We need a robot arm that takes moulded wood pallets out of hot presses and stacks them. Our customers are pallet plants that still do this by hand. The arm stands between two presses, reaches into whichever is open, lifts the pallet and puts it on the stack, always lying flat. Pallets have a flat, smooth top, measure up to 1,200 x 1,000 mm, weigh up to 25 kg and come out at about 80 °C. The middle of the pallet can be 3 m from the middle of the arm's base, and the arm has to swing through 270° in all. The open press leaves 250 mm above the pallet. Pallet tops lie anywhere from 200 mm to 1.4 m above the floor. A loaded quarter turn should take no more than 4 s, and the stack should stand square to 10 mm. If the mains or the air fails, it mustn't drop a pallet, and the arm mustn't sink.

The floor has eight M20 anchors on a 780 mm circle, and that's all the floor we get. Our usual control cabinet stands to one side and gives 380 V three-phase and air at 6 bar. Stay under 3 m tall because of the pipes, and under 1.2 t all in, so that a plant's forklift can set it down. The halls are full of wood dust. The plant's own fitters will look after the machine, so wear parts should be ordinary catalogue items that they can get at.

Plan on 60 a year. It's a middle-priced machine: plain where it can be, with money spent where a failure stops the line. We're a welding and machining shop. Our mill cuts about 750 mm in one setting, and anything longer has to be shifted and clocked in again. There's no budget for patterns or moulds.

The designer's answer:

**A pallet that never tilts**

The pallet stays level from mould to stack, so the arm needs three turns about upright axes and one upright slide. A six-axis robot could do the job, but its shoulder would have to hold the stretched arm all the time. I estimate 90 kg for the carriage, first link and elbow drive, 56 kg for the second link and 31 kg for the gripper. With the pallet that makes (25 × 3.46 + 31 × 3.1 + 56 × 1.9 + 90 × 0.68) × 9.81 = 3.4 kN m. With upright axes the bearings carry this and the motors only accelerate. A gantry over both presses would span some 6 m and need legs outside the anchor circle.

The slide could sit at the wrist or at the column. At the wrist its whole length and weight would hang 2.5 m out, so the whole arm rides up a column instead. The links are 1,150 and 1,350 mm, and the cups' middle lies 955 mm beyond the wrist: 3,455 mm in all. With a 1,000 mm pallet the wrist stays 455 mm outside the pallet's edge.

**Holding the pallet**

Only 250 mm is free above the pallet and nothing is free beside it in the mould, so side clamps lose. I use eight 100 mm silicone bellows cups, good to 180 °C, on sprung stems beside four slotted aluminium tines. From cup lip to the tubes on top the fork is about 190 mm deep. One vacuum circuit serves the outer tines and one the inner. Either holds the pallet alone at 25 × 9.81 / 4 = 61 N a cup, against 230 N rated. At full stretch, braking from 45°/s at the slew drive's 1,900 N m peak adds 25 × 7.6 = 190 N sideways; at a friction of 0.5 that makes (245 + 190 / 0.5) / 4 = 156 N. The ejector's valves are open without power, so it goes on sucking when the mains fails, as long as there is air.

All eight cup brackets are alike and sit on the same side of their tines. This puts the cups' middle 52 mm off the fork's centreline, an offset that the controller has to carry.

**Column and lift**

The column is a 300 × 300 × 10 tube in S355. Stress is trivial and lean decides. With the carriage at the top, 1.8 m above the foot, 3.4 kN m gives a slope of 3.4e6 × 1,815 / (210,000 × 1.57e8) = 0.00019, or 0.6 mm at the cups. The tube also has room inside for a counterweight.

Two size 35 rails guide the carriage. Their blocks stand 240 mm apart, so each sees roughly 6 kN of its 49.5 kN rating. The rails need straight seats over 2.2 m, which the mill can't cut in one go. Each rail therefore gets three welded pads 718 mm long, milled one after another from a common zero, with a shoulder that the rail is pressed against.

A duplex 12B chain runs from the carriage over a 25-tooth sprocket of 76 mm pitch radius to the counterweight. Without that weight, 202 kg would ask 151 N m of a worm gearbox rated at 220. A steel block 220 × 220 × 325 weighs 124 kg and brings this down to about 58 N m. It costs mass, but the budget allows it. It is lighter than the empty arm, so the carriage's weight keeps the chain taut on the way down. The 2 kW motor through 40:1 gives about 2.6 kN at the chain.

A ring load cell at the carriage's anchor stops the lift below 1,400 N, when the arm has landed on something, and above 2,200 N, when a pallet sticks. The stroke is 1,500 mm and takes the cup lips from 140 to 1,640 mm above the floor.

**Slewing on a low base**

A slewing ring with 85 teeth of module 5 carries everything. The motor and its gearbox are 350 mm tall. Hung under the deck, they would raise it by more than 200 mm and the lowest pick to over 340 mm, which misses the 200 mm asked for. So they stand on the turntable behind the column, and a 17-tooth pinion walks round the fixed ring. An eccentric seat moves the pinion 0.35 mm either way to set the mesh. 0.1 mm of backlash there is 1.6 mm at the cups.

The inertia is 25 × 3.46² + 31 × 3.1² + 56 × 1.9² = 800 kg m², and about 900 with the first link and column. The drive, 6 N m through 150:1, gives 750 N m after losses. It reaches 45°/s in 0.9 s, so a quarter turn takes 2.9 s.

At that speed the arm brings ½ × 900 × 0.785² = 277 J to a 300 J end buffer. That is close, and it holds only if the motor has been cut. If it still pushes, the buffer is overrun, so the software limit has to act first. Software can fail, and the 900 kg m² are an estimate, so a switch ahead of each buffer must cut the motor and drop its brake; the swing has 15° to spare at each end.

**Elbow and wrist**

Both joints are cycloidal reducers with their own main bearings, sunk in turned barrels with the servo on top. The elbow's bearings see about 1.6 kN m of tilt, and 2.1 kN m when a pallet sticks at the load cell's limit. They are rated at 2.7. The wrist sees 0.6 of 0.88 kN m in that case. If the pallet sticks only at a far corner, the pull moves out to the last cup, 1.31 m ahead of the wrist and 0.53 m to its side. I set the limit at 2,200 N, which is 464 N above the empty arm's 177 × 9.81 N. The wrist then sees √((31 × 0.6 × 9.81 + 464 × 1.31)² + (464 × 0.53)²) = 828 N m, and the elbow 2.3 kN m. The wrist's margin is thin, so the gripper has to be weighed to confirm its 31 kg. A stuck pallet is broken out only at creep speed, and it has to be tested whether the 220 N left above the loaded arm's weight, less the rails' friction, will free it. The elbow's 1 kW motor through 121:1 gives 380 N m for about 300 kg m². The wrist's 750 W through 81:1 gives 150 N m.

The first link is a welded box of 8 mm sides and 6 mm plates, 130 mm wide, with gussets at the carriage. The second is a 120 × 120 × 4 tube in S355. It carries 1.4 kN m at its root, 21 MPa, sees about as much beside its cable slot, and sags about 2 mm at the cups. Cast links would need patterns. Laser-cut plate and sawn tube need none, and 60 a year suits welding. Every seat is cut after welding, because welding pulls the parts.

**Cables across four joints**

The harness enters the base through sockets between two ribs, lies along the drum's wall, turns back in a rolling half circle and winds on a reel under the turntable. That avoids slip rings for motor and encoder lines. A duct and a drag chain take the looms up to the carriage, and a conduit loops round the elbow.

Three lines hang in a loop at the wrist and limit it to 290° of turn, a limit that only the software guards. Past it the air line can tear and the pallet fall, so the wrist needs end switches too, at the cost of some turn. The loop hangs more than 50 mm below the cup lips, so nothing may stand under the wrist at that height, the press's bed included. The half circle's radius is 85 mm, only 4.7 times the 18 mm power loom. Even highly flexible cable wants about 7.5 times, so cables over 85 / 7.5 = 11 mm must be split, and the half circle's life still has to be tested. So does the conduit's loop.

**Building and servicing**

Base, turntable, column, links and fork bracket are welded, machined and painted first. The ring goes on the base, then the turntable with gearbox and pinion, then the column with its counterweight already inside. Rails, carriage with first link, lift drive and chain follow, then elbow, second link, wrist and fork.

Fitters reach the harness through two windows in the base, and the ring's teeth through a covered window in the skirt. A bar through the column wall pins the counterweight while the chain is changed. Motors, reducers, rails, chain, cups and valves are all bought.

**Against the brief**

- Payload of 25 kg: met, on either vacuum circuit alone.
- Reach of 3 m: met, 3,455 mm.
- Swing of 270°: met, 300° less up to 30° for the end switches.
- Press opening of 250 mm: met for reaching in, fork about 190 mm. That leaves about 60 mm to lift the pallet clear of the mould, to be tested on each press. I need the mould's depth from the buyer; past 60 mm the fork must get shallower.
- Pallet tops from 200 mm to 1.4 m: met, 140 to 1,640 mm.
- Quarter turn in 4 s: met by calculation, 2.9 s.
- Stack square to 10 mm: to be tested, since the reducers' lost motion adds to the 1.6 mm.
- Height under 3 m: met, 2,707 mm at the worm gearbox's motor flange.
- Mass under 1.2 t: met, under 1 t by estimate. Two eye bolts on the column's head carry it; how the arm must be folded to hang upright has to be worked out.
- Anchors: met, eight holes on 780 mm.
- Cabinet supplies: met, 380 V motors and a 6 bar ejector.
- 80 °C pallets: met at the cups, good to 180 °C. The vacuum tubes' material isn't set yet and must suit the open press's heat.
- Mains failure: not met if the compressor stops too; the brakes hold all four axes.
- Air failure: the pallet is set down on air stored in the cabinet, to be tested. If both fail together, it hangs on that store and the non-return valves alone. So the cabinet needs a battery supply that lets the arm set the pallet down then too; battery and store have to be sized, and add to the price.
- Dust: to be tested. Ring and guide blocks are sealed, but the lift chain is open and needs regular cleaning. Whether the hall is a dust explosion zone is still to be asked; the motors aren't specified for one.
- Service by the plant's fitters: access is provided, to be tried on the first machine, except to the counterweight's guides. They must be split to pass the 130 mm hand holes.
- Catalogue wear parts: not met for the pinion and those guides, which we make. Whether our spares will do is a question for the buyer.
- Price: not costed.

Nothing catches the carriage if the chain parts. That is unlikely at 57.8 kN breaking load against 2.2 kN at the load cell's limit. But the arm mustn't sink, so the carriage needs a catch that grips the rails when it falls, to be sized for 202 kg. People must also be fenced out from under the arm. The fence needs floor beyond the anchors, so the plant must agree to it.

The model below still lacks the catch, the end switches, the fence, the battery supply, the split cables and the split guides, and I won't release it for building until they are in. The load cell's limit is only a setting, but its 2,200 N rest on estimated weights. Before the first pallet is lifted, it must be set 460 N above what the cell reads with the empty arm hanging still.

design.py (build123d, millimetres) builds the pieces and their assembly, and ends with product, the parts list, where each made piece names the folder of its shop programs. Its other words: bodies: what moves as one, the first standing still; joins: how the copies of a body hold; joints: a tree, each at 0 in the pose drawn; stops: copies that meet at the end of a range; loops: pins that close a linkage; couples: gears, screws, belts and cables; springs: their two ends; cables: drawn only; order: each copy with the way it comes from, and how far; show: about six seconds of the product at work; stands: false if it is held, hung or bolted down; mounted: what a wall, door or bench holds; planet: wheels on a carrier; carries: the load of its use; yearly: how many are made in a year; spec: the ratings, loads, sizes and flows of such a product; drives: what moves each axis; tools: tool points with their payload; unit: two parts of one bought reducer or screw. Part 1 of 5:

FILE: design.py
"""Four-axis column robot that takes moulded pallets out of hot presses: slew, lift, elbow, wrist and a suction fork.

The pedestal and the drive cabinet are the controller's own housings; the harness ends at the sockets in the base.
"""

import math
from types import SimpleNamespace as Sizes

from build123d import *


# ---------------------------------------------------------------- axes
LINK_1, LINK_2 = 1150, 1350  # slew axis to elbow, elbow to wrist
SLEW_AT, ELBOW_AT, WRIST_AT = -6, -79, -99
SLEW_RANGE, ELBOW_RANGE, WRIST_RANGE = 150, 145, 145  # to each side
WRIST_MIDDLE = -85  # the wrist's turn ends on both sides short of the lines that hang beside the barrel
LIFT_DOWN, LIFT_UP = 1050, 450  # a stroke of 1500
SLEW_OVERRUN, ELBOW_OVERRUN, LIFT_OVERRUN = 1, 2, 20  # from each end of a range to its buffer
ZERO_D, ZERO_DEEP, ZERO_UP = 6, 8, 7  # with a joint straight, a two-pin gauge enters a reamed hole in each of its links

# ---------------------------------------------------------------- metric threads, ISO 4762 screws, ISO 4032 and 4035 nuts
PITCH = {3: 0.5, 4: 0.7, 5: 0.8, 6: 1, 8: 1.25, 10: 1.5, 12: 1.75, 16: 2}
CLEAR = {3: 3.4, 4: 4.5, 5: 5.5, 6: 6.6, 8: 9, 10: 11, 12: 13.5, 16: 17.5}
HEAD = {3: 5.5, 4: 7, 5: 8.5, 6: 10, 8: 13, 10: 16, 12: 18, 16: 24}
SOCKET = {3: 2.5, 4: 3, 5: 4, 6: 5, 8: 6, 10: 8, 12: 10, 16: 14}
SINK = {6: 11, 8: 14, 12: 20, 16: 26}
SUNK_HEAD, SUNK_SOCKET = {5: 11.2}, {5: 3}  # ISO 10642
NUT_AF, NUT_H, THIN_NUT_H = 24, 14.8, 8
WASHERS = {"Sleeve washer": (17, 6.4, 3), "Guide washer": (25, 10.5, 4), "Pillow washer": (30, 13, 6), "Bond washer": (21, 8.4, 4)}  # DIN 7349: outside, bore, thickness
ECCENTRIC_WASHER = (24, 13, 2.5)  # ISO 7089
GLAND_PITCH = 1.5
G18, G18_PITCH, G38, G38_PITCH = 9.73, 0.907, 16.66, 1.337  # ISO 228 pipe threads
FIT = 0.04  # comes off a spigot or shaft that slips into its bore
SLIP, TIGHT = 0.03, 0.02  # a reamed hole is so much over a dowel that slips in, or under one that is pressed in
KNOCK_OUT = 5  # the hole behind a dowel
WELD_GAP = 0.3  # play where one welded piece sits in another
LEAD = 0.5  # lead-in chamfer
EDGE_BREAK = 0.4  # comes off the cut edges that a hand meets, on pieces that are not tumbled
GRIP = 0.1  # a ribbed plastic plug or peg over its hole; the ribs stand further out and fold over

# ---------------------------------------------------------------- base
FLANGE_D, FLANGE_BORE, FLANGE_T = 850, 540, 30
FLANGE_CHAMFER = 1.5  # on the rim; it is wider than the plasma cut strays
ANCHOR_CIRCLE, ANCHOR_HOLE = 780, 24  # for M20 floor anchors
DRUM_D, DRUM_T, DRUM_H = 600, 10, 95
RIBS, RIB_T, RIB_FOOT, RIB_TOP, RIB_H, RIB_TOE, RIB_SNIPE = 8, 20, 120, 42, 116, 8, 10
DECK_T, DECK_BORE, SEAT_DEPTH, DRAIN_D, DRAIN_CIRCLE = 25, 200, 2, 6.6, 500
DECK_Z = FLANGE_T + DRUM_H
DECK_TOP = DECK_Z + DECK_T
WINDOW_AT, WINDOW_ARC, WINDOW_H = 112.5, 34, 72  # the sockets' window at the back of the drum; the hatch's lies one rib before it
WINDOW_TURNS, WINDOW_Z = (0, -360 / RIBS), FLANGE_T + DRUM_H / 2
WINDOW_FRAME = Sizes(thick=10, opening=170, r=10)  # welded between two ribs, floor flange and guard ring
WINDOW_FRAME_W = DRUM_D * math.tan(math.pi / RIBS) - RIB_T / math.cos(math.pi / RIBS) - WELD_GAP
PANEL_W, PANEL_H, PANEL_T, PANEL_R, PANEL_FIXING = 216, 85, 6, 6, (196, 56)  # socket plate and base hatch, each screwed to its frame
PANEL_SOCKETS, PANEL_INLET = [(55, 0), (-55, 0)], (0, 12)  # the plugs pass either side of an anchor
GUARD_D, GUARD_T = 676, 3  # shuts the gap under the skirt
SOCKET_HOLE, SOCKET_FLANGE, SOCKET_SCREWS, SOCKET_T, SOCKET_BACK = 42, 54, 42, 4, 25
PANEL_SCREWS = [(x + i * SOCKET_SCREWS / 2, y + j * SOCKET_SCREWS / 2) for x, y in PANEL_SOCKETS for i in (-1, 1) for j in (-1, 1)]
TRAY = Sizes(d=576, thick=4, drain=10)  # the drum's floor, which carries the harness
TRAY_TOP = FLANGE_T + TRAY.thick
HARNESS_D, HARNESS_BEND_AT = 40, -12
HARNESS_POST = Sizes(at=75, r=220, wide=70, high=80, thick=6, earth=(24, 71))  # behind the hatch; it carries the fixed clamp and the base's earth lug
BOND = Sizes(at=186, z=68, thread=8)  # the outside earth screw on the drum

# ---------------------------------------------------------------- slew drive
RING = Sizes(outer=408, race=316, bore=222, high=70, ring_h=60, outer_circle=372, inner_circle=258, bolts=12, teeth=85, face=50)
MODULE, PINION_TEETH, PLANETARY_RATIO = 5, 17, 30
BACKLASH = 0.05  # off each gear's teeth; the eccentric sets the mesh to twice this at the ring's high spot
PINION_Y = MODULE * (RING.teeth + PINION_TEETH) / 2
PINION = Sizes(z=154, face=52, high=78, hub=60, bore=32, recess=44, recess_h=18, key=10, key_top=19.3, way=100)
PLANETARY = Sizes(flange=142, flange_t=15, pilot=130, circle=165, body=128, high=170, adapter=60)
ECCENTRIC = Sizes(square=150, throw=4, spigot=146, play=0.2, spigot_h=7, thick=17, wide=264, deep=96, r=30, back=20, circle=216, screws=(2, 20), swing=5)  # swing: degrees to each side
RING_Z = DECK_TOP - SEAT_DEPTH
SLEW_BLOCK = Sizes(wide=100, thick=30, high=62, hole=(20, 32), thread=10)
STOP_RADIUS = 295
LONG_BUFFER = Sizes(d=60, high=60, thread=10, stud=12)  # takes 300 J at 17 kN; loaded and at full speed the slew brings 280 J, the elbow 165
DOG_W, DOG_H, DOG_T = 50, 60, 25
WASHER_D, WASHER_T = 40, 5

# ---------------------------------------------------------------- turntable and column
SKIRT_D, SKIRT_T, SKIRT_H = 700, 8, 90
TABLE_D, TABLE_T, TABLE_BORE = SKIRT_D - 2 * SKIRT_T - WELD_GAP, 25, 111
TABLE_Z = RING_Z + RING.high - SEAT_DEPTH
TABLE_TOP = TABLE_Z + TABLE_T
GEARBOX_Z = TABLE_TOP + ECCENTRIC.thick
# Through a window at the back of the skirt the teeth are greased and the buffers changed
SERVICE = Sizes(at=106, arc=58, high=63, cover_arc=74, cover_h=77, cover_t=2, screws=66, screws_z=52)
RACE_NIPPLES = (-30, 30)  # on the turntable's bolt circle, behind the lower hatch
ACCESS_D, ACCESS_AT = 20, (255, 285)  # as the column slews, these pass over every screw of the toothed ring
POINTER_AT, POINTER_W, POINTER_H, POINTER_T, POINTER_Z, POINTER_HOLES = 183.25, 20, 66, 3, 140, (35, 55)  # its edge meets a rib at slew 0
SLEEVE = Sizes(d=TABLE_BORE - 1, bore=98, flange=150, flange_t=8, long=50, circle=132)
# The reel hangs from the turntable into the drum. The harness winds on it, is clamped to it, and enters it by a notch just past the clamp.
REEL = Sizes(d=160, wall=4, z=40, flange_t=8, clamp_at=120, seam=110, notch_from=8, notch_arc=100, notch_h=85)  # seam and notch: degrees past the clamp
REEL_TOP = TABLE_Z + SEAT_DEPTH - REEL.flange_t
FOOT = Sizes(wide=400, front=-250, back=200, thick=19.5, notch_w=164, notch_y=166, sink=10)  # ground from 20
FOOT_BOLTS = [(s * x, y) for s in (-1, 1) for x, y in ((177, -222), (177, -90), (177, 45), (177, 177), (55, -222), (110, 177))]
FOOT_DOWELS, FOOT_DOWEL_D, FOOT_DOWEL_L = [(-116, -222), (116, -222)], 12, 36
COLUMN, COLUMN_WALL, COLUMN_R, COLUMN_L = 300, 10, 20, 2200
COLUMN_Z = TABLE_TOP + FOOT.thick
FACE = COLUMN / 2
HEAD_T, HEAD_FRONT, HEAD_LIP = 20, -200, 2
HEAD_Z = COLUMN_Z + COLUMN_L
HEAD_TOP = HEAD_Z + HEAD_T
EYE = Sizes(thread=20, pitch=2.5, long=30, collar=40, collar_h=6, outer=72, inner=40, high=71, at=[(105, 25), (105, 105)])  # DIN 580, for hoisting
PAD = Sizes(wide=48, thick=20, seat=16, margin=11, holes=9, gap=2)  # cut from thick to seat; the margin stays as the rail's datum shoulder
RAIL = Sizes(long=2160, wide=34, high=29, waist=25, pitch=80, holes=27, sink=12, x=110)  # profile rail, size 35
BLOCK = Sizes(high=55, gap=7.5, wide=70, long=112.4, steel=80, holes=50, deep=12)
RAIL_Y, RAIL_Z = -FACE - PAD.seat, COLUMN_Z + COLUMN_L / 2
RAIL_HOLES = [(k - (RAIL.holes - 1) / 2) * RAIL.pitch for k in range(RAIL.holes)]
DUCT = Sizes(wide=140, deep=70, wall=3, r=6, long=1450, z=270, y=117, window_w=90, window_h=110, window_r=12, window_z=1635)
DUCT_X, DUCT_FRONT = -FACE - DUCT.wide / 2, DUCT.y - DUCT.deep / 2
HARNESS_Y, HARNESS_ZS, HARNESS_HOLE = 110, (330, 385), 36  # from the column into the duct
VENT_D, VENT = 10, (66, 300)  # y and z in the side wall
BIG_GLAND, SMALL_GLAND = Sizes(thread=32, bore=26, af=36, high=30), Sizes(thread=20, bore=12.5, af=24, high=22)
LIFT_GLAND = (60, 2410)  # y and z in the side wall
SLEW_GLAND = (105, 370)  # x and z in the back wall, below the counterweight's lowest place
SWITCH = Sizes(z=1246, high=60, wide=56, thick=24, x=-182, y=-183, sheet=4, leg=-85, holes=40, screws_y=-100)
SWITCH_LEAD = Sizes(d=4, x=-164, z=1315, hole=10, clips=(0, -110))  # out of the duct's front, and clipped along the column's side behind the drag chain
P_CLIP = Sizes(wide=10, band=1.2, legs=2.6, hole=4.4, screw=10, end=15)

# ---------------------------------------------------------------- lift drive
WORM = Sizes(centres=75, half=86, top=119, wide=112, hub=45, hub_l=120, bore=28, circle=115, flange=120, flange_w=130, wheel=116, worm=33, ratio=40, x=-94)
ROLLER = Sizes(pitch=19.05, roller=12.07, inside=11.68, over=15.62, pin=5.72, wide=42.16, high=16.13, waist=12.9, row=9.73, plate=1.8)  # ISO 606, 12B-2
SPROCKET = Sizes(teeth=25, tips=160, tooth=11.1, hub=90, between=125, long=50, bore=30, seat=6.6)
SPROCKET_R = ROLLER.pitch / 2 / math.sin(math.pi / SPROCKET.teeth)
SPROCKET_FACE = ROLLER.row + SPROCKET.tooth / 2
SHAFT_Y, SHAFT_Z = -99, HEAD_TOP + WORM.half
CHAIN_LINKS, CHAIN_FRONT = 115, 35  # links in all, and in the front strand as it stands
CHAIN_Y, WEIGHT_Y = SHAFT_Y - SPROCKET_R, SHAFT_Y + SPROCKET_R
CHAIN_WAY_W, CHAIN_WAY_L = 56, 44
PILLOW = Sizes(x=100, high=42.9, long=165, wide=48, bolts=121, foot=17, top=84, body=31, seat=62, inner_l=38.1, short=15.9, outer_l=19, rim=39.7)  # UCP206
RISER_W, RISER_H = 50, WORM.half - PILLOW.high
SHAFT_START = WORM.x - WORM.hub_l / 2 + 1  # places along x
SHAFT_COLLAR = (WORM.x + WORM.hub_l / 2, -SPROCKET_FACE)
SHAFT_END = PILLOW.x - PILLOW.short + PILLOW.inner_l - 1
SPACER_FROM, SPACER_TO, COLLAR_D = SPROCKET.long - SPROCKET_FACE, PILLOW.x - PILLOW.short, 38
KEY_W, KEY_H, KEY_SUNK, KEY_ROOM = 8, 7, 4, 3.3  # DIN 6885
SHAFT_KEYS = [(WORM.x, 80, WORM.bore), (12, 45, SPROCKET.bore)]  # middle, length, shaft
BRACKET = Sizes(thick=10, bend=12, r=76, bore=52, tail=209, tail_h=80, foot_from=119, foot=92, screws=[(68, 139), (68, 189)])  # behind the gearbox
BRACKET_X = WORM.x + WORM.wide / 2
WEIGHT = Sizes(side=220, high=325, top=1244, screws=70, thread=40)
# With the carriage on its lower buffer, a 20 mm bar through wall and weight unloads the chain, and its rear anchor stands behind the upper hand hole.
# The lower one opens on the harness, the raceway's nipples and the turntable's screws.
HATCH = Sizes(zs=(2343, 390), wide=176, high=230, thick=3, screws=(154, 208), hole=130, drill=90, hole_zs=(2380, 375), bar=21, bar_z=2250, bar_deep=60)
CABLE_TUBE = Sizes(d=34, wall=2, z=480, long=1850)  # keeps the lift motor's cables off the counterweight
GUIDE = Sizes(span=278, arm=80, thick=15, bore=60)  # its ends are dressed to the tube at fitting
ANCHOR_NECK, ANCHOR_HEAD, FRONT_STUD, REAR_STUD = 11, 25, 100, 45  # chain anchors
LOAD_CELL = Sizes(d=38, bore=17, high=15, nose=8, nose_l=8, gland=(0, 225))  # under the chain lug; its lead passes through the carriage plate
LIFT_BLOCK = Sizes(wide=40, thick=30, high=55, hole=(0, 35), thread=8)
BUFFER = Sizes(d=40, high=30, thread=8, stud=12)  # on the column's far side

# ---------------------------------------------------------------- carriage and first link
CARRIAGE = Sizes(wide=308, high=380, thick=20, z=1435, seat=2, sink=9, hook=(0, 25), rows=(70, 310), tab_w=80, tab_h=45)
CARRIAGE_BACK = RAIL_Y - BLOCK.high + CARRIAGE.seat
CARRIAGE_FRONT = CARRIAGE_BACK - CARRIAGE.thick
CARRIAGE_SEATS = {1: RAIL.x - BLOCK.wide / 2, -1: RAIL.x - BLOCK.wide / 2 - 1}  # from each side in to a shoulder; the blocks on +x bear on theirs
BLOCK_SCREWS = [(s * RAIL.x + i * BLOCK.holes / 2, row + j * BLOCK.holes / 2) for s in (-1, 1) for row in CARRIAGE.rows for i in (-1, 1) for j in (-1, 1)]
LUG_SCREWS, LUG_DEEP = [(x, CARRIAGE.high + CARRIAGE.tab_h / 2) for x in (-25, 25)], 63
LIFT_DOG = Sizes(z=1650, thick=25, wide=45, long=154, heel=55, heel_w=20, y=-108)  # on the far side
ARM = Sizes(wide=130, side=8, plate=6, z=1530, root=170, tip=127)  # plate thicknesses
ARM_INSIDE, ARM_SPAN = ARM.wide - 2 * ARM.side, LINK_1 + CARRIAGE_FRONT
GUSSET = Sizes(up=280, up_flat=30, up_long=250, down=-95, down_flat=80, down_long=285, holes=[(55, -33, 45), (125, -24, 34)])
BARREL_D = 225
ARM_L = ARM_SPAN - math.sqrt(BARREL_D**2 - ARM_INSIDE**2) / 2
ARM_SLOPE = math.atan2(ARM.root - ARM.tip, ARM_L)
LID = Sizes(at=340, long=170, wide=112, r=9, thick=5, frame_t=15, screws=(146, 88), screw_l=16)  # it lies on a welded frame of its own outline
LID_OPENING = (130, 80)  # round-ended, through frame and top plate
LOOM_GLANDS, AIR_GLAND, ELBOW_GLAND = [(190, -27), (190, 27)], (130, 0), (600, 0)  # along and across the top plate
LOOP_GLAND = (640, 80)  # along and up the far side plate
LOOP_FITTING = Sizes(neck=8, r=40, bend=45, socket=28, deep=22, roll=60)  # an elbow there, locked pointing up and toward the joint
POST = Sizes(back=285, long=60, high=90, buffer=60, screws=32)  # the elbow's stop: behind its axis, and the buffers below the first link
POST_ANGLE = 180 - ELBOW_RANGE - ELBOW_OVERRUN
DOUBLER_L, DOUBLER_T = 90, 20
BOARD = Sizes(at=351, long=76, wide=72, thick=1.6, screws=(66, 62), lift=10)
EARTH = Sizes(column_z=480, arm=(398, 0), forearm=(1195, -40), lug=10, lug_t=0.8, bore=5.3, barrel=4, long=15, washer_t=1.2)  # M5
TERMINAL = Sizes(at=299, long=26, wide=76, high=26, screws=64, poles=12, pitch=4.2)

# ---------------------------------------------------------------- drag chain
DRAG = Sizes(pitch=70, high=68, wide=95, cheek=5, bar=24, bar_t=6, pin=20, radius=92, links=19, x=DUCT_X, fixed_z=1400, moving_z=1585, end=70)
RIVET_NUT = Sizes(hole=7, head=10, head_t=1, long=12, thread=5.5, neck=5.6)  # M5
DRAG_BACK = DUCT_FRONT - DRAG.high / 2 - 2
DRAG_FRONT = DRAG_BACK - 2 * DRAG.radius
DRAG_SCREWS, DRAG_SCREWS_UP = (-18, 18), 55  # in both end pieces: across, and above the pivot
HANGER = Sizes(thick=6, bend=8, high=70, z=1610, from_x=-95, screws=(-110, -138), to_y=-104)
STAY = Sizes(wide=64, thick=4, long=200, end=22, lean=22)  # holds the looms outside the reference switch, which they pass on the way down
LOOMS_D = 35

# ---------------------------------------------------------------- servo motors; flanges, spigots and shafts are those of the 130, 100 and 80 frames
FRAME_130 = dict(square=130, flange_t=12, pilot=110, pilot_h=5, circle=145, screw=8, shaft=22, shaft_l=55, key=6, plug=23, cap_w=96)
FRAME_100 = dict(square=100, flange_t=10, pilot=95, pilot_h=3, circle=115, screw=6, shaft=24, shaft_l=45, key=8, plug=23, cap_w=84)
FRAME_80 = dict(square=80, flange_t=8, pilot=70, pilot_h=3, circle=90, screw=5, shaft=19, shaft_l=35, key=6, plug=17, cap_w=78)
SLEW_MOTOR = Sizes(**FRAME_130, body=135, cap=45)  # behind the column
LIFT_MOTOR = Sizes(**FRAME_100, body=150, cap=45)
ELBOW_MOTOR = Sizes(**FRAME_130, body=120, cap=45)
WRIST_MOTOR = Sizes(**FRAME_80, body=98, cap=36)
PLUG_SEAT, PLUG_THREAD, PLUG_L, PLUG_KNEE = 6, 10, 42, 26

# ---------------------------------------------------------------- elbow and wrist
ELBOW = Sizes(z=1548, barrel=BARREL_D, bottom=-25, top=116, case=208, case_t=25, spigot=176, spigot_h=32, circle=193, bolts=16, bolt=8,
              output=160, output_z=-41, output_circle=122, output_bolts=8, output_bolt=12, dowel=10, well=209, floor=62, adapter_t=25,
              adapter_circle=193, adapter_bolt=6, sleeve=40, seal=62, nipple=77, gear_end=-8, ratio=121, zero=-45, motor=ELBOW_MOTOR)
WRIST = Sizes(z=1408, barrel=170, bottom=-28, top=103, case=145, case_t=20, spigot=120, spigot_h=24, circle=134, bolts=12, bolt=6,
              output=105, output_z=-34, output_circle=62, output_bolts=6, output_bolt=10, dowel=8, well=154, floor=50, adapter_t=18,
              adapter_circle=137, adapter_bolt=5, sleeve=30, seal=47, nipple=50, gear_end=3, ratio=81, zero=90, motor=WRIST_MOTOR)
ADAPTER_SPIGOT, ADAPTER_BOLTS, SEAL_H, SEAL_DOWN, CORD, GROOVE_W, GROOVE_DEEP, GROOVE_BACK, JOINT_DOWEL_L = 12, 6, 7, 20, 3, 4, 2.5, 5, 20
SEAL_WASHER = (11, 6.7, 1)  # bonded seal M6: outside, bore, thickness
# Grease goes in at the adapter's nipple, down through discs and main bearings, and out at a plug in the middle of the outer link's flange.
OUTLET = Sizes(thread=20, long=14, collar=25, collar_t=4, key=10, socket=7.5, ring=(24, 20.2, 1.5))  # DIN 908 on DIN 7603
FACE_SEAT_OVER, FACE_SEAT_DEEP = 10, 2.3  # an O-ring's seat in that flange, so much wider than the reducer's bore
GREASE_WAY = Sizes(d=6, z=-15, inset=12)

# ---------------------------------------------------------------- second link
TUBE, TUBE_WALL, TUBE_R, TUBE_Z = 120, 4, 10, 1445
TUBE_TOP = TUBE_Z + TUBE / 2
HUB = Sizes(z=1382, high=128, bore=193, web=20, pilot_h=3, recess=215, recess_h=7, circle=204, screws=4, cover_t=2, drain=12)
TUBE_FROM = math.sqrt(BARREL_D**2 - (TUBE - 2 * TUBE_WALL) ** 2) / 2
TUBE_TO = LINK_2 - math.sqrt(WRIST.barrel**2 - (TUBE - 2 * TUBE_WALL) ** 2) / 2
STOP_LUG = Sizes(z=1474, thick=12, start=50, end=205, out=104)
SLOT_L, SLOT_W, SLOTS = 90, 40, (470, 1200)  # cable ways in the top wall
ENTRY = Sizes(long=116, wide=50, thick=12, screws=104, sleeves=(-23, -8, 7), sleeve_y=9, leads=[(-2, 8), (-16, 6), (-28, 3)], lead_y=-9)  # on the slot at the wrist
LIGHT = Sizes(at=1105, d=58, tier=45, base=118, foot_l=40, foot_w=92, foot_t=4, screws=38, hole=12)
CONDUIT_D, CONDUIT_BORE, CONDUIT_PLAY, SLEEVE_D = 32, 26, 0.5, 14
# Both ends of the conduit's loop point up, so that its slack stands above the elbow's stop when the arm folds.
CONDUIT_STAY = Sizes(at=290, long=70, wide=60, thick=6, lean=45)  # under the conduit's clamp, leaning toward the elbow
# The three hanging lines are clamped where the valve passes inside them and the fork, turned to +60, stops short of them
LINES = Sizes(d=28, r=150, at=97, z=1406)  # the bundle, and the clamp's place about the wrist's axis
LINE_STAY = Sizes(wide=20, thick=6, lean=45)  # from the tube's side to that clamp, behind the lines
CLAMP = Sizes(long=20, wall=2.5, foot=4, squeeze=1, screws=9, end=5)  # screws: beside what it holds

# ---------------------------------------------------------------- suction fork; x runs along the tines from the wrist
FORK_FLANGE = Sizes(d=160, thick=14, z=1362, pilot_h=2)
NECK = Sizes(wide=100, high=50, wall=4, r=8, tail=-50, access=82)
PROFILE = Sizes(wide=40, high=80, slot=8, lip=4.5, deep=12.2, room=20, core=6.8, r=3, skin=2, sink=13.5)  # 40 x 80, slot 8
BEAM_X, BEAM_L, BEAM_Z, TINE_L, TINES = 320, 1000, 1328, 1000, (-480, -195, 195, 480)
FORK_PLATE = Sizes(wide=420, thick=10, screws=(-160, -70, 70, 160))
NECK_END = BEAM_X - PROFILE.wide / 2 - FORK_PLATE.thick
NECK_Z = FORK_FLANGE.z - NECK.high / 2
SLOT_ZS = (-PROFILE.wide / 2, PROFILE.wide / 2)
BRACE_T, BRACE_FROM, BRACE_TO = 5, (170, NECK.wide / 2), (NECK_END, 202)  # they start outside the circle of the hanging lines
BRACE_L = math.dist(BRACE_FROM, BRACE_TO)
SADDLE = Sizes(at=65, z=6, long=14, screws=36, foot=3, tube=8, pitch=8.5)  # holds two tubes on the near brace
NECK_SADDLE = (180, 15)  # a second one holds the other two under the neck
CUP_XS, CLIP_XS, CLIP_H, END_CAP_T = (600, 1310), (820, 1110), 4.5, 4
ANGLE = Sizes(thick=4, bend=4, wide=50, high=80, foot=54, out=32, hole=16.5, z=1288)
STEM = Sizes(thread=16, rod=10, bore=5, af=22, collar=6, sleeve=24, head=14, spring=42, body=16, travel=30)
STEM_HEAD_D, STEM_HEAD_AF = 13, 12  # round with two flats, so that the stem's nut passes over it
SPRING = Sizes(wire=1, outer=14, free=47)
CUP = Sizes(d=100, high=30, plate=88, plate_t=4, waist=78, wall=3)
EJECTOR = Sizes(at=12, long=46, thick=38, high=48, screws=24, sink=2, ports=[(12, 26), (-12, 26), (-12, 9), (12, 9)], inlets=(-15, 0, 15), services=(13, 0, -13))
VALVE = Sizes(at=-18, foot=52, foot_t=6, screws=40, body=26, long=40, coil=32, ports=(31, 16))


# ================================================================ features that many pieces share
UP, DOWN, LEFT, RIGHT, FRONT, BACK = (0, 0, 1), (0, 0, -1), (-1, 0, 0), (1, 0, 0), (0, -1, 0), (0, 1, 0)
STANDING, HANGING = (Align.CENTER, Align.CENTER, Align.MIN), (Align.CENTER, Align.CENTER, Align.MAX)
CUT = Mode.SUBTRACT


def at(x=0, y=0, z=0, up=UP, along=None):
    """A place whose z axis points along up."""
    return Location(Plane((x, y, z), x_dir=along or (BACK if up[0] else RIGHT), z_dir=up))


def on(points, z, up=UP):
    return [at(x, y, z, up) for x, y in points]


def within(frame, places, up=0):
    """Places given in a frame, each lifted along its own axis."""
    return [frame * place * Pos(0, 0, up) for place in places]


def polar(radius, degrees):
    return radius * math.cos(math.radians(degrees)), radius * math.sin(math.radians(degrees))


def bolt_circle(d, count, start=None):
    """Evenly spaced points; they straddle the x axis unless start is given."""
    return [polar(d / 2, (180 / count if start is None else start) + k * 360 / count) for k in range(count)]


def corners(long, wide, x=0):
    return [(x + i * long / 2, j * wide / 2) for i in (-1, 1) for j in (-1, 1)]


def block(xs, ys, zs, mode=Mode.ADD):
    with Locations((sum(xs) / 2, sum(ys) / 2, sum(zs) / 2)):
        Box(abs(xs[1] - xs[0]), abs(ys[1] - ys[0]), abs(zs[1] - zs[0]), mode=mode)


def about(size, middle=0):
    return middle - size / 2, middle + size / 2


def boss(d, high, places=(Location(),)):
    with Locations(*places):
        Cylinder(d / 2, high, align=STANDING)


def hexagon(af, z, high):
    with BuildSketch(Plane.XY.offset(z)) as flats:
        RegularPolygon(af / 2, 6, major_radius=False)
    extrude(flats.sketch, amount=high)


def holes(d, depth, places):
    with Locations(*places):
        Cylinder(d / 2, depth, align=HANGING, mode=CUT)


def counterbores(size, depth, sunk, places):
    holes(CLEAR[size], depth, places)
    holes(SINK[size], sunk, places)


def lead_ins(d, places):
    with Locations(*places):
        Cone(d / 2, d / 2 + LEAD, LEAD, align=HANGING, mode=CUT)


def tap_drill(size):
    return {8: 6.8, 12: 10.2}.get(size, size - PITCH.get(size, GLAND_PITCH))


def drilled_depth(size, depth):
    return depth + 3 * PITCH[size]


def blind_threads(size, depth, places):
    """A thread of that depth, over a tap hole that ends in the drill's point."""
    holes(size, depth, places)
    blind_holes(tap_drill(size), drilled_depth(size, depth), places)


def blind_holes(d, depth, places):
    holes(d, depth, places)
    with Locations(*[place * Pos(0, 0, -depth) for place in places]):
        Cone(0, d / 2, 0.3 * d, align=HANGING, mode=CUT)


def dowel_holes(d, depth, wall, places):
    """Reamed to a step that keeps the dowel in; a small hole goes on through, to drive it out."""
    blind_holes(d, depth, places)
    holes(KNOCK_OUT, wall, places)


def radial(d, degrees, z):
    """A place on the outside of a cylinder about z."""
    return Rot(0, 0, degrees) * at(d / 2, 0, z, RIGHT)


def shell_arc(d, thick, zs, middle, arc, mode=Mode.ADD):
    """So many degrees of a cylindrical wall of outside diameter d."""
    with BuildSketch(Plane.XZ.rotated((0, 0, middle - arc / 2))) as wall:
        with Locations(((d - thick) / 2, sum(zs) / 2)):
            Rectangle(thick, zs[1] - zs[0])
    revolve(wall.sketch, axis=Axis.Z, revolution_arc=arc, mode=mode)


def chamfered(section):
    """A section of (diameter, z) or (diameter, z, chamfer) corners, as (radius, z) points."""
    plain, points = [Vector(c[0] / 2, c[1]) for c in section], []
    for k, corner in enumerate(section):
        ends = [plain[k] + (plain[(k + step) % len(plain)] - plain[k]).normalized() * corner[2] for step in (-1, 1)] if len(corner) > 2 else [plain[k]]
        points += [(p.X, p.Y) for p in ends]
    return points


def turned(section, mode=Mode.ADD):
    with BuildSketch(Plane.XZ) as half:
        with BuildLine():
            Polyline(*chamfered(section), close=True)
        make_face()
    revolve(half.sketch, axis=Axis.Z, mode=mode)


def outline(*points, mode=Mode.ADD):
    """A polygon in the open sketch, through its corners as given."""
    area = sum(a[0] * b[1] - b[0] * a[1] for a, b in zip(points, points[1:] + points[:1]))
    Polygon(*(points if area > 0 else points[::-1]), align=None, mode=mode)


def gear_face(teeth):
    """Involute spur teeth of 20 degrees, one of them on the x axis."""
    pitch = MODULE * teeth / 2
    base, root, tip = pitch * math.cos(math.radians(20)), pitch - 1.25 * MODULE, pitch + MODULE
    involute = lambda r: math.sqrt((r / base) ** 2 - 1) - math.acos(base / r)
    half = lambda r: math.degrees((math.pi * MODULE / 2 - BACKLASH) / 2 / pitch + involute(pitch) - involute(r))
    low = max(base, root)
    radii = [low + (tip - low) * (k / 5) ** 1.5 for k in range(6)]
    with BuildSketch() as gear:
        with BuildLine():
            for k in range(teeth):
                a = k * 360 / teeth
                for side in (-1, 1):
                    Spline(*[polar(r, a + side * half(r)) for r in radii])
                    if low > root:
                        Line(polar(root, a + side * half(low)), polar(low, a + side * half(low)))
                ThreePointArc(polar(tip, a - half(tip)), polar(tip, a), polar(tip, a + half(tip)))
                ThreePointArc(polar(root, a + half(low)), polar(root, a + 180 / teeth), polar(root, a + 360 / teeth - half(low)))
        make_face()
        if low > root:
            fillet([corner for corner in gear.vertices() if math.hypot(corner.X, corner.Y) < root + 0.01], MODULE / 2)
    return gear.sketch


# ================================================================ standard parts
def make_screw(size, length):
    with BuildPart() as screw:
        turned([(0, -length), (size, -length, min(0.6, 0.12 * size)), (size, 0), (HEAD[size], 0), (HEAD[size], size, size / 10), (0, size)])
        with BuildSketch(Plane.XY.offset(size)):
            RegularPolygon(SOCKET[size] / 2, 6, major_radius=False)
        extrude(amount=-0.55 * size, mode=CUT)
    return screw.part


def make_sunk_screw(size, length):
    with BuildPart() as screw:
        turned([(0, -length), (size, -length, size / 10), (size, (size - SUNK_HEAD[size]) / 2), (SUNK_HEAD[size], 0), (0, 0)])
        with BuildSketch():
            RegularPolygon(SUNK_SOCKET[size] / 2, 6, major_radius=False)
        extrude(amount=-0.4 * size, mode=CUT)
    return screw.part


def make_nut(high, af=NUT_AF, size=16):
    with BuildPart() as nut:
        hexagon(af, 0, high)
        turned([(size, 0), (af, 0), (1.2 * af, 1.9), (1.2 * af, high - 1.9), (af, high), (size, high)], Mode.INTERSECT)
    return nut.part


def make_ring(d, bore, high):
    with BuildPart() as ring:
        turned([(bore, 0), (d, 0), (d, high), (bore, high)])
    return ring.part


def make_dowel(d, length):
    with BuildPart() as dowel:
        turned([(0, 0), (d, 0, d / 10), (d, length, d / 10), (0, length)])
    return dowel.part


def make_key(length):
    with BuildPart() as key:
        with BuildSketch():
            SlotOverall(length - 0.2, KEY_W)
        extrude(amount=KEY_H)
    return key.part


def make_buffer(b):
    with BuildPart() as buffer:
        turned([(0, -b.stud), (b.thread, -b.stud, 0.6), (b.thread, 0), (b.d, 0), (b.d, b.high, b.d / 15), (0, b.high)])
    return buffer.part


def make_eye_bolt():
    wire = (EYE.outer - EYE.inner) / 2
    with BuildPart() as bolt:
        turned([(0, -EYE.long), (EYE.thread, -EYE.long, 1.5), (EYE.thread, 0), (EYE.collar, 0), (EYE.collar, EYE.collar_h), (wire / 2, wire - 2), (0, wire - 2)])
        with Locations(at(z=EYE.high - EYE.outer / 2 + 0.5, up=FRONT)):
            Torus((EYE.outer - wire - 1) / 2, wire / 2)
    return bolt.part


def clamp_screws(d):
    return [(0, y) for y in about(d + 2 * CLAMP.screws)]


def make_clamp(d):
    """An open saddle over a conduit or a bundle that lies along x. It is smaller than what it holds, so its two screws squeeze that against the face below."""
    c, inner = CLAMP, d - CLAMP.squeeze
    with BuildPart() as clamp:
        Box(c.long, d + 2 * (c.screws + c.end), c.foot, align=STANDING)
        for wide, mode in ((inner + 2 * c.wall, Mode.ADD), (inner, CUT)):
            with BuildSketch(Plane.YZ):
                with Locations((0, inner / 2)):
                    Circle(wide / 2)
                    Rectangle(wide, wide, align=(Align.CENTER, Align.MAX))
                Rectangle(2 * wide, wide, align=(Align.CENTER, Align.MAX), mode=CUT)
            extrude(amount=c.long / 2, both=True, mode=mode)
        holes(CLEAR[4], c.foot, on(clamp_screws(d), c.foot))
    return clamp.part


def make_p_clip(d):
    # The lead runs along y; the two legs are drawn as one
    c, middle = P_CLIP, d / 2 + P_CLIP.band
    with BuildPart() as clip:
        block((0, c.end), about(c.wide), (0, c.legs))
        fillet(clip.edges().filter_by(Axis.Z).group_by(Axis.X)[-1], 0.4 * c.wide)
        boss(2 * middle, c.wide, [at(0, -c.wide / 2, middle, BACK)])
        holes(d, c.wide, [at(0, c.wide / 2, middle, BACK)])
        holes(c.hole, c.legs, [at(c.screw, 0, c.legs)])
    return clip.part


def make_blanking_plug(d, head, deep):
    with BuildPart() as plug:
        turned([(0, -deep), (d + GRIP, -deep, LEAD), (d + GRIP, 0), (d + 6, 0), (d + 6, head, head / 3), (0, head)])
    return plug.part


def make_gland(g):
    # The rubber insert that fills the bore and grips each cable is not drawn
    with BuildPart() as gland:
        turned([(g.bore, -10), (g.thread, -10, 0.6), (g.thread, 0), (g.af - 1, 0), (g.af - 1, g.high, 3), (g.bore, g.high)])
        hexagon(g.af, 0, 7)
        holes(g.bore, g.high, [at(z=g.high)])
    return gland.part


FITTING_MOUTH = Pos(LOOP_FITTING.r, 0, LOOP_FITTING.neck) * Rot(0, LOOP_FITTING.bend, 0) * Pos(-LOOP_FITTING.r, 0, LOOP_FITTING.socket)


def make_conduit_fitting():
    g, f, outside = BIG_GLAND, LOOP_FITTING, CONDUIT_D + 8
    with BuildPart() as fitting:
        turned([(0, -10), (g.thread, -10, 0.6), (g.thread, 0), (outside, 0), (outside, f.neck), (0, f.neck)])
        hexagon(CONDUIT_D + 9, 0, 7)
        holes(CONDUIT_BORE, f.neck + 10, [at(z=f.neck)])
        with BuildSketch(Plane.XY.offset(f.neck)):
            Circle(outside / 2)
            Circle(CONDUIT_BORE / 2, mode=CUT)
        revolve(axis=Axis((f.r, 0, f.neck), BACK), revolution_arc=f.bend)
        boss(outside, f.socket, [FITTING_MOUTH * Pos(0, 0, -f.socket)])
        holes(CONDUIT_BORE, f.socket, [FITTING_MOUTH])
        holes(CONDUIT_D + CONDUIT_PLAY, f.deep, [FITTING_MOUTH])
    return fitting.part


def make_bush(d, wall):
    with BuildPart() as bush:
        turned([(d - 4, 2), (d + 5, 2, 1), (d + 5, 0), (d, 0), (d, -wall), (d + 2, -wall), (d - 1, -wall - 2), (d - 4, -wall - 2)])
    return bush.part


def make_rivet_nut():
    n = RIVET_NUT
    with BuildPart() as nut:
        turned([(n.neck, n.head_t), (n.head, n.head_t), (n.head, 0), (n.hole, 0), (n.hole, -n.long, 0.4), (5, -n.long), (5, n.thread - n.long), (n.neck, n.thread - n.long)])
    return nut.part


def make_earth_lug():
    e = EARTH
    with BuildPart() as lug:
        boss(e.lug, e.lug_t)
        block((0, e.long - 4), about(e.barrel - 1), (0, e.lug_t))
        mouth = at(e.long, 0, e.barrel / 2 + 0.2, RIGHT)
        boss(e.barrel, 6, [mouth * Pos(0, 0, -6)])
        holes(e.barrel - 2 * e.lug_t, 6, [mouth])
        holes(e.bore, e.lug_t, [at(z=e.lug_t)])
    return lug.part


def make_panel_socket():
    with BuildPart() as socket:
        with BuildSketch():
            RectangleRounded(SOCKET_FLANGE, SOCKET_FLANGE, 5)
        extrude(amount=SOCKET_T)
        turned([(0, -SOCKET_BACK), (40, -SOCKET_BACK, 1), (40, 26, 1), (34, 26), (34, 10), (0, 10)])
        block((14, 18), about(4), (10, 24))  # keys the plug
        boss(2.5, 11, on(bolt_circle(20, 8), 10))  # contacts
        holes(CLEAR[4], SOCKET_T, on(corners(SOCKET_SCREWS, SOCKET_SCREWS), SOCKET_T))
    return socket.part


# ================================================================ servo motors: the flange's face is z = 0, the shaft points down, the sockets along x
def motor_sockets(m):
    """Where the power plug and the encoder plug seat."""
    return [at(m.square / 2 + PLUG_SEAT, 0, z, RIGHT) for z in (m.body - 34, m.body + 16)]


def make_motor_case(m):
    with BuildPart() as case:
        with BuildSketch():
            Rectangle(m.square, m.square)
            Circle(m.circle / 2 + 1.4 * m.screw, mode=Mode.INTERSECT)
        extrude(amount=m.body)
        for z in (m.flange_t + 14, m.body - 16):  # seams of the end shields
            with BuildSketch(Plane.XY.offset(z)):
                Rectangle(m.square + 2, m.square + 2)
                Rectangle(m.square - 2, m.square - 2, mode=CUT)
            extrude(amount=1, mode=CUT)
        with BuildSketch(Plane.XY.offset(m.body)):  # the encoder's cap
            RectangleRounded(m.cap_w, m.cap_w, m.square / 5)
        extrude(amount=m.cap)
        chamfer(case.edges().group_by(Axis.Z)[-1], 3)
        with BuildSketch(Plane.XY.offset(m.flange_t)):  # flutes let the driver reach the screws
            with Locations(*corners(m.square, m.square)):
                flute = m.square - m.circle / math.sqrt(2) + HEAD[m.screw] + 5
                RectangleRounded(flute, flute, HEAD[m.screw] / 2 + 2)
        extrude(amount=m.body + m.cap, mode=CUT)
        for seat in motor_sockets(m):
            block((m.cap_w / 2 - 2, seat.position.X), about(m.plug + 5), about(m.plug + 5, seat.position.Z))
        boss(m.plug, PLUG_THREAD, motor_sockets(m))
        holes(7, 1.5, [at(-m.square / 2, 0, m.body - down, LEFT) for down in (22, 42)])  # two sunk screws in its back
        turned([(0, -m.pilot_h), (m.pilot - FIT, -m.pilot_h, LEAD), (m.pilot - FIT, 0), (0, 0)])
        turned([(0, -m.pilot_h), (m.shaft + 0.1, -m.pilot_h), (m.shaft + 0.1, 19.9), (m.square / 2 + 1, 19.9), (m.square / 2 + 1, m.body - 19.9),
                (m.shaft + 0.1, m.body - 19.9), (m.shaft + 0.1, m.body + 11), (0, m.body + 11)], CUT)
        holes(CLEAR[m.screw], m.flange_t, on(bolt_circle(m.circle, 4), m.flange_t))
    return case.part


def make_motor_rotor(m):
    with BuildPart() as rotor:
        turned([(0, -m.shaft_l), (m.shaft, -m.shaft_l, LEAD), (m.shaft, 20), (m.square / 2, 20), (m.square / 2, m.body - 20), (m.shaft, m.body - 20), (m.shaft, m.body + 10), (0, m.body + 10)])
        block((0, m.shaft / 2 + 2.5), about(m.key), (2 - m.shaft_l, -10))
        holes(6, 16, [at(z=-m.shaft_l, up=DOWN)])
    return rotor.part


def motor_shaft_bore(m, z):
    """The keyed bore for the shaft of a motor whose flange lies at z."""
    holes(m.shaft + FIT, m.shaft_l, [at(z=z)])
    block((0, m.shaft / 2 + 2.8), about(m.key + FIT), (z - m.shaft_l, z), CUT)


def make_plug(thread, angled=False):
    with BuildPart() as plug:
        turned([(thread, 0), (thread + 4, 0, 0.5), (thread + 4, 14, 0.5), (thread, 14), (thread, PLUG_KNEE + 12 if angled else PLUG_L, 3), (0, PLUG_KNEE + 12 if angled else PLUG_L),
                (0, PLUG_THREAD + 2), (thread, PLUG_THREAD + 2)])
        if angled:
            boss(thread - 5, PLUG_L, [at(z=PLUG_KNEE, up=RIGHT)])
    return plug.part


# ================================================================ base
ANCHORS = bolt_circle(ANCHOR_CIRCLE, RIBS)


def make_floor_flange():
    with BuildPart() as flange:
        with BuildSketch():
            Circle(FLANGE_D / 2)
            Circle(FLANGE_BORE / 2, mode=CUT)
        extrude(amount=FLANGE_T)
        chamfer(flange.faces().sort_by(Axis.Z)[-1].outer_wire().edges(), FLANGE_CHAMFER)
        holes(ANCHOR_HOLE, FLANGE_T, on(ANCHORS, FLANGE_T))
        lead_ins(ANCHOR_HOLE, on(ANCHORS, FLANGE_T))
    return flange.part


BOND_SCREW = radial(DRUM_D, BOND.at - WINDOW_AT + 180, BOND.z - FLANGE_T)


def make_drum():
    """Its seam lies on +x and the sockets' window on -x."""
    with BuildPart() as drum:
        with BuildSketch():
            Circle(DRUM_D / 2)
            Circle(DRUM_D / 2 - DRUM_T, mode=CUT)
        extrude(amount=DRUM_H)
        for turn in WINDOW_TURNS:
            shell_arc(DRUM_D + 2, DRUM_T + 2, about(WINDOW_H, DRUM_H / 2), 180 + turn, WINDOW_ARC, CUT)
        holes(BOND.thread, DRUM_T + 1, [BOND_SCREW])
    return drum.part


def make_cable_tray():
    with BuildPart() as tray:
        with BuildSketch():
            Circle(TRAY.d / 2)
            Circle(TRAY.drain / 2, mode=CUT)
        extrude(amount=TRAY.thick)
    return tray.part


FIXED_CLAMP, POST_EARTH = at(0, WINDOW_Z - TRAY_TOP, HARNESS_POST.thick), at(*HARNESS_POST.earth, HARNESS_POST.thick)
HARNESS_POST_THREADS = [(4, within(FIXED_CLAMP, on(clamp_screws(HARNESS_D), 0))), (5, [POST_EARTH])]


def make_harness_post():
    h = HARNESS_POST
    with BuildPart() as post:
        with BuildSketch() as plate:
            Rectangle(h.wide, h.high, align=(Align.CENTER, Align.MIN))
            fillet(plate.vertices().group_by(Axis.Y)[-1], h.thick)
        extrude(amount=h.thick)
        for size, places in HARNESS_POST_THREADS:
            holes(size, h.thick, places)
    return post.part


def make_rib():
    with BuildPart() as rib:
        with BuildSketch():
            outline((RIB_SNIPE, 0), (RIB_FOOT, 0), (RIB_FOOT, RIB_TOE), (RIB_TOP, RIB_H), (0, RIB_H), (0, RIB_SNIPE))
        extrude(amount=RIB_T)
    return rib.part


DECK_DRAINS = bolt_circle(DRAIN_CIRCLE, 4)


def make_deck():
    with BuildPart() as deck:
        with BuildSketch():
            Circle(DRUM_D / 2)
            Circle(DECK_BORE / 2, mode=CUT)
        extrude(amount=DECK_T)
        holes(RING.outer, SEAT_DEPTH, [at(z=DECK_T)])
        lead_ins(RING.outer, [at(z=DECK_T)])
        holes(12, DECK_T, on(bolt_circle(RING.outer_circle, RING.bolts), DECK_T))
        holes(DRAIN_D, DECK_T, on(DECK_DRAINS, DECK_T))
    return deck.part


def make_guard_ring():
    with BuildPart() as guard:
        with BuildSketch():
            Circle(GUARD_D / 2)
            Circle((DRUM_D + WELD_GAP) / 2, mode=CUT)
        extrude(amount=GUARD_T)
    return guard.part


PANEL_FIXINGS = corners(*PANEL_FIXING)


def make_window_frame():
    """The middle of its opening is the origin."""
    f, foot = WINDOW_FRAME, FLANGE_T - WINDOW_Z
    with BuildPart() as frame:
        with BuildSketch():
            with Locations((0, foot + RIB_H / 2)):
                Rectangle(WINDOW_FRAME_W, RIB_H)
            RectangleRounded(f.opening, WINDOW_H, f.r, mode=CUT)
        extrude(amount=f.thick)
        holes(6, f.thick, on(PANEL_FIXINGS, f.thick))
    return frame.part


def make_base_hatch():
    with BuildPart() as hatch:
        with BuildSketch():
            RectangleRounded(PANEL_W, PANEL_H, PANEL_R)
        extrude(amount=PANEL_T)
        holes(CLEAR[6], PANEL_T, on(PANEL_FIXINGS, PANEL_T))
    return hatch.part


def make_socket_plate():
    with BuildPart() as plate:
        add(make_base_hatch())
        holes(SOCKET_HOLE, PANEL_T, on(PANEL_SOCKETS, PANEL_T))
        holes(4, PANEL_T, on(PANEL_SCREWS, PANEL_T))
        holes(SMALL_GLAND.thread, PANEL_T, on([PANEL_INLET], PANEL_T))
    return plate.part


def buffer_seats(s):
    return [at(s.hole[0], s.thick / 2, s.hole[1], BACK), at(s.hole[0], -s.thick / 2, s.hole[1], FRONT)]


def make_stop_block(s):
    with BuildPart() as stop:
        Box(s.wide, s.thick, s.high, align=STANDING)
        holes(s.thread, s.thick, buffer_seats(s)[:1])
    return stop.part


def make_slew_stop():
    return make_stop_block(SLEW_BLOCK)


def make_lift_stop():
    return make_stop_block(LIFT_BLOCK)


# ================================================================ slew drive
def raceway(play):
    middle = RING.high / 2
    return [(RING.race + play, middle - 10), (RING.race + 20 + play, middle), (RING.race + play, middle + 10)]


def make_slewing_ring_gear():
    with BuildPart() as ring:
        extrude(Pos(0, 0, (RING.ring_h - RING.face) / 2) * gear_face(RING.teeth), amount=RING.face, dir=UP)
        turned([(0, 0), (RING.outer - 0.1, 0, LEAD), (RING.outer - 0.1, RING.ring_h, LEAD), (0, RING.ring_h)])
        turned([(0, 0), (RING.race + 0.1, 0), *raceway(0.1), (RING.race + 0.1, RING.ring_h), (0, RING.ring_h)], CUT)
        counterbores(12, RING.ring_h, 14, on(bolt_circle(RING.outer_circle, RING.bolts), RING.ring_h))
    return ring.part


def make_slewing_ring_inner():
    low = RING.high - RING.ring_h
    with BuildPart() as ring:
        turned([(RING.bore, low), (RING.race - 0.1, low), *raceway(-0.1), (RING.race - 0.1, RING.high, LEAD), (RING.bore, RING.high)])
        holes(12, 28, on(bolt_circle(RING.inner_circle, RING.bolts), RING.high))
        for turn in RACE_NIPPLES:  # the grease's way from the top face to the balls
            holes(5, RING.high / 2 + 3, on([polar(RING.inner_circle / 2, turn)], RING.high))
            holes(4, (RING.race - RING.inner_circle) / 2 + 10, [radial(RING.race + 20, turn, RING.high / 2)])
    return ring.part

def make_planetary_case():
    p, m = PLANETARY, SLEW_MOTOR
    with BuildPart() as case:
        with BuildSketch():
            RectangleRounded(p.flange, p.flange, 12)
        extrude(amount=p.flange_t)
        turned([(0, -5), (p.pilot - FIT, -5, LEAD), (p.pilot - FIT, 0), (p.body, 0), (p.body, p.high - p.adapter), (0, p.high - p.adapter)])
        with BuildSketch(Plane.XY.offset(p.high - p.adapter)):  # the motor stands corner-on, clear of the flange's screws
            RectangleRounded(m.square, m.square, 14, rotation=45)
        extrude(amount=p.adapter)
        turned([(0, -5), (40.1, -5), (40.1, 39.9), (101, 39.9), (101, 100.1), (45, 100.1), (45, p.high - 6), (m.pilot, p.high - 6), (m.pilot, p.high), (0, p.high)], CUT)
        holes(CLEAR[10], p.flange_t, on(bolt_circle(p.circle, 4), p.flange_t))
        holes(m.screw, 18, on(bolt_circle(m.circle, 4, 0), p.high))
    return case.part


def make_planetary_output():
    shoulder, end = PINION.z + PINION.high - GEARBOX_Z, PINION.z + PINION.recess_h + 1 - GEARBOX_Z
    with BuildPart() as output:
        turned([(0, end), (PINION.bore, end, 1), (PINION.bore, shoulder), (40, shoulder), (40, 40), (100, 40), (100, 70), (0, 70)])
        block((0, PINION.key_top - 0.3), about(PINION.key), (end + 3, shoulder - 3))  # shaft and key are driven in, without play
        holes(10, 26, [at(z=end, up=DOWN)])
    return output.part


def make_planetary_input():
    with BuildPart() as sun:
        turned([(0, 70.2), (100, 70.2), (100, 100), (44.9, 100), (44.9, PLANETARY.high - 8), (0, PLANETARY.high - 8)])
        motor_shaft_bore(SLEW_MOTOR, PLANETARY.high)
    return sun.part


def pinion_section():
    p, tips = PINION, MODULE * (PINION_TEETH + 2)
    return [(p.recess, 0, LEAD), (tips, 0, 1.5), (tips, p.face, 1.5), (p.hub, p.face), (p.hub, p.high, LEAD), (p.bore, p.high, LEAD), (p.bore, p.recess_h), (p.recess, p.recess_h)]


def make_pinion():
    with BuildPart() as pinion:
        turned(pinion_section())
        extrude(gear_face(PINION_TEETH), amount=PINION.high, dir=UP, mode=Mode.INTERSECT)
        block((0, PINION.key_top), about(PINION.key), (0, PINION.high), CUT)
    return pinion.part


GEARBOX_SCREWS = bolt_circle(PLANETARY.circle, 4)
ECCENTRIC_ARCS = [ECCENTRIC.screws, [180 - turn for turn in ECCENTRIC.screws[::-1]]]
ECCENTRIC_SCREWS = [(x + ECCENTRIC.throw, y) for arc in ECCENTRIC_ARCS for x, y in [polar(ECCENTRIC.circle / 2, turn) for turn in arc]]


def eccentric_outline():
    e = ECCENTRIC
    with BuildSketch() as plate:
        RectangleRounded(e.square, e.square, 16)
        with Locations((e.throw, e.back)):
            RectangleRounded(e.wide, e.deep, e.r)
    return plate.sketch


def eccentric_slots(wide=CLEAR[12]):
    e = ECCENTRIC
    with BuildSketch() as slots:
        for first, last in ECCENTRIC_ARCS:
            with BuildLine(mode=Mode.PRIVATE) as path:
                CenterArc((e.throw, 0), e.circle / 2, first - e.swing, last - first + 2 * e.swing)
            SlotArc(path.edge(), wide)
    return slots.sketch


def make_gearbox_eccentric():
    """Carries the gearbox off the centre of its spigot: swung in its slots, it moves the pinion 0.35 into or out of mesh, and four screws clamp it there."""
    e = ECCENTRIC
    with BuildPart() as eccentric:
        extrude(eccentric_outline(), amount=e.thick, dir=UP)
        boss(e.spigot - e.play, e.spigot_h, [at(e.throw, up=DOWN)])
        chamfer(eccentric.edges().group_by(Axis.Z)[0], LEAD)
        holes(PLANETARY.pilot, e.thick + e.spigot_h, [at(z=e.thick)])
        lead_ins(PLANETARY.pilot, [at(z=e.thick)])
        extrude(eccentric_slots(), amount=e.thick, dir=UP, mode=CUT)
        holes(10, e.thick, on(GEARBOX_SCREWS, e.thick))
    return eccentric.part


def make_end_washer():
    with BuildPart() as washer:
        with BuildSketch():
            Circle(WASHER_D / 2)
            Circle(CLEAR[10] / 2, mode=CUT)
        extrude(amount=WASHER_T)
    return washer.part


# ================================================================ turntable
ECCENTRIC_SEAT, ECCENTRIC_DEEP = (ECCENTRIC.throw, PINION_Y), ECCENTRIC.spigot_h + 1
ECCENTRIC_THREADS = [(x, y + PINION_Y) for x, y in ECCENTRIC_SCREWS]
NIPPLE_SEATS = [polar(RING.inner_circle / 2, turn) for turn in RACE_NIPPLES]
ACCESS_HOLES = [polar(RING.outer_circle / 2, turn) for turn in ACCESS_AT]
TABLE_DOWELS = (FOOT_DOWEL_D - TIGHT, FOOT_DOWEL_L / 2 + 0.5, TABLE_T, on(FOOT_DOWELS, TABLE_T))
REEL_SCREWS = bolt_circle(SLEEVE.circle, 4, 0)  # from below, between the sleeve's
TABLE_THREADS = [(16, FOOT_BOLTS), (12, ECCENTRIC_THREADS), (6, bolt_circle(SLEEVE.circle, 4) + REEL_SCREWS)]
TABLE_PORTS = (6, 12, on(NIPPLE_SEATS, TABLE_T))


def make_turntable():
    with BuildPart() as table:
        Cylinder(TABLE_D / 2, TABLE_T, align=STANDING)
        holes(RING.race, SEAT_DEPTH, [at(up=DOWN)])
        lead_ins(RING.race, [at(up=DOWN)])
        holes(TABLE_BORE, TABLE_T, [at(z=TABLE_T)])
        holes(PINION.way, TABLE_T, [at(0, PINION_Y, TABLE_T)])
        holes(ECCENTRIC.spigot, ECCENTRIC_DEEP, on([ECCENTRIC_SEAT], TABLE_T))
        lead_ins(ECCENTRIC.spigot, on([ECCENTRIC_SEAT], TABLE_T))
        holes(CLEAR[12], TABLE_T, on(bolt_circle(RING.inner_circle, RING.bolts), TABLE_T))
        holes(ACCESS_D, TABLE_T, on(ACCESS_HOLES, TABLE_T))
        holes(*TABLE_PORTS)
        holes(tap_drill(6), TABLE_T, TABLE_PORTS[-1])
        dowel_holes(*TABLE_DOWELS)
        for d, points in TABLE_THREADS:
            holes(d, TABLE_T, on(points, TABLE_T))
    return table.part


POINTER_SCREWS = [at(-SKIRT_D / 2, 0, POINTER_Z + up + SKIRT_H - TABLE_TOP, LEFT) for up in POINTER_HOLES]
SERVICE_SCREWS = [radial(SKIRT_D, turn, SERVICE.screws_z) for turn in about(SERVICE.screws, SERVICE.at)]
COVER_D = SKIRT_D + 2 * SERVICE.cover_t
COVER_HOLES = about(SERVICE.screws, -SERVICE.cover_arc / 2)


def make_skirt():
    """Its seam lies on +x and the pointer on -x."""
    with BuildPart() as skirt:
        with BuildSketch():
            Circle(SKIRT_D / 2)
            Circle(SKIRT_D / 2 - SKIRT_T, mode=CUT)
        extrude(amount=SKIRT_H)
        shell_arc(SKIRT_D + 2, SKIRT_T + 2, (0, SERVICE.high), SERVICE.at, SERVICE.arc, CUT)
        holes(6, SKIRT_T + 1, POINTER_SCREWS)
        holes(8, SKIRT_T + 1, SERVICE_SCREWS)
    return skirt.part


def make_skirt_cover():
    """It runs with the clock from +x."""
    s = SERVICE
    with BuildPart() as cover:
        shell_arc(COVER_D, s.cover_t, (0, s.cover_h), -s.cover_arc / 2, s.cover_arc)
        holes(CLEAR[8], s.cover_t + 1, [radial(COVER_D, turn, s.screws_z) for turn in COVER_HOLES])
    return cover.part


def make_pointer():
    with BuildPart() as pointer:
        with BuildSketch():
            outline((-POINTER_W / 2, 0), (-POINTER_W / 4, 0), (POINTER_W / 2, 15), (POINTER_W / 2, POINTER_H), (-POINTER_W / 2, POINTER_H))
        extrude(amount=POINTER_T)
        holes(CLEAR[6], POINTER_T, [at(0, up, POINTER_T) for up in POINTER_HOLES])
    return pointer.part


def make_slew_dog():
    with BuildPart() as dog:
        with BuildSketch() as plate:
            Rectangle(DOG_W, DOG_H, align=(Align.CENTER, Align.MAX))
            chamfer(plate.vertices().group_by(Axis.Y)[0], 6)
        extrude(amount=DOG_T)
    return dog.part


def sleeve_section():
    s = SLEEVE
    return [(s.bore, s.flange_t - s.long, 2), (s.d, s.flange_t - s.long, 1), (s.d, 0), (s.flange, 0), (s.flange, s.flange_t, 1), (s.bore, s.flange_t, 4)]


def make_cable_sleeve():
    with BuildPart() as sleeve:
        turned(sleeve_section())
        holes(CLEAR[6], SLEEVE.flange_t, on(bolt_circle(SLEEVE.circle, 4), SLEEVE.flange_t))
    return sleeve.part


REEL_H, REEL_NOTCH = REEL_TOP - REEL.z, REEL.notch_from + REEL.notch_arc / 2 - REEL.seam
TURNING_CLAMP = radial(REEL.d, -REEL.seam, WINDOW_Z - REEL.z)
REEL_THREADS = within(TURNING_CLAMP, on(clamp_screws(HARNESS_D), 0))


def make_harness_reel():
    """Its seam lies on +x, where the harness never runs."""
    with BuildPart() as reel:
        with BuildSketch():
            Circle(REEL.d / 2)
            Circle(REEL.d / 2 - REEL.wall, mode=CUT)
        extrude(amount=REEL_H)
        shell_arc(REEL.d + 2, REEL.wall + 2, (0, REEL.notch_h), REEL_NOTCH, REEL.notch_arc, CUT)
        holes(4, REEL.wall + 1, REEL_THREADS)
    return reel.part


def make_reel_flange():
    with BuildPart() as flange:
        with BuildSketch():
            Circle(REEL.d / 2)
            Circle(TABLE_BORE / 2, mode=CUT)
        extrude(amount=REEL.flange_t)
        holes(CLEAR[6], REEL.flange_t, on(REEL_SCREWS, REEL.flange_t))
    return flange.part


# ================================================================ column
def make_foot_plate():
    with BuildPart() as foot:
        with BuildSketch():
            with Locations((0, (FOOT.front + FOOT.back) / 2)):
                RectangleRounded(FOOT.wide, FOOT.back - FOOT.front, 10)
            RectangleRounded(COLUMN - 2 * COLUMN_WALL, COLUMN - 2 * COLUMN_WALL, COLUMN_R - COLUMN_WALL, mode=CUT)
            with Locations((0, FOOT.back)):  # room for the slew gearbox
                RectangleRounded(FOOT.notch_w, 2 * (FOOT.back - FOOT.notch_y), 10, mode=CUT)
        extrude(amount=FOOT.thick)
        counterbores(16, FOOT.thick, FOOT.sink, on(FOOT_BOLTS, FOOT.thick))
        holes(FOOT_DOWEL_D + SLIP, FOOT.thick, on(FOOT_DOWELS, FOOT.thick))
        holes(ACCESS_D, FOOT.thick, on(ACCESS_HOLES, FOOT.thick))
    return foot.part


SWITCH_SCREWS = [at(-FACE, SWITCH.screws_y, z, LEFT) for z in about(SWITCH.holes, SWITCH.z)]
COLUMN_GLANDS = [at(-FACE, *LIFT_GLAND, LEFT), at(SLEW_GLAND[0], FACE, SLEW_GLAND[1], BACK)]
COLUMN_EARTH = at(SLEW_GLAND[0], FACE, EARTH.column_z, BACK, DOWN)
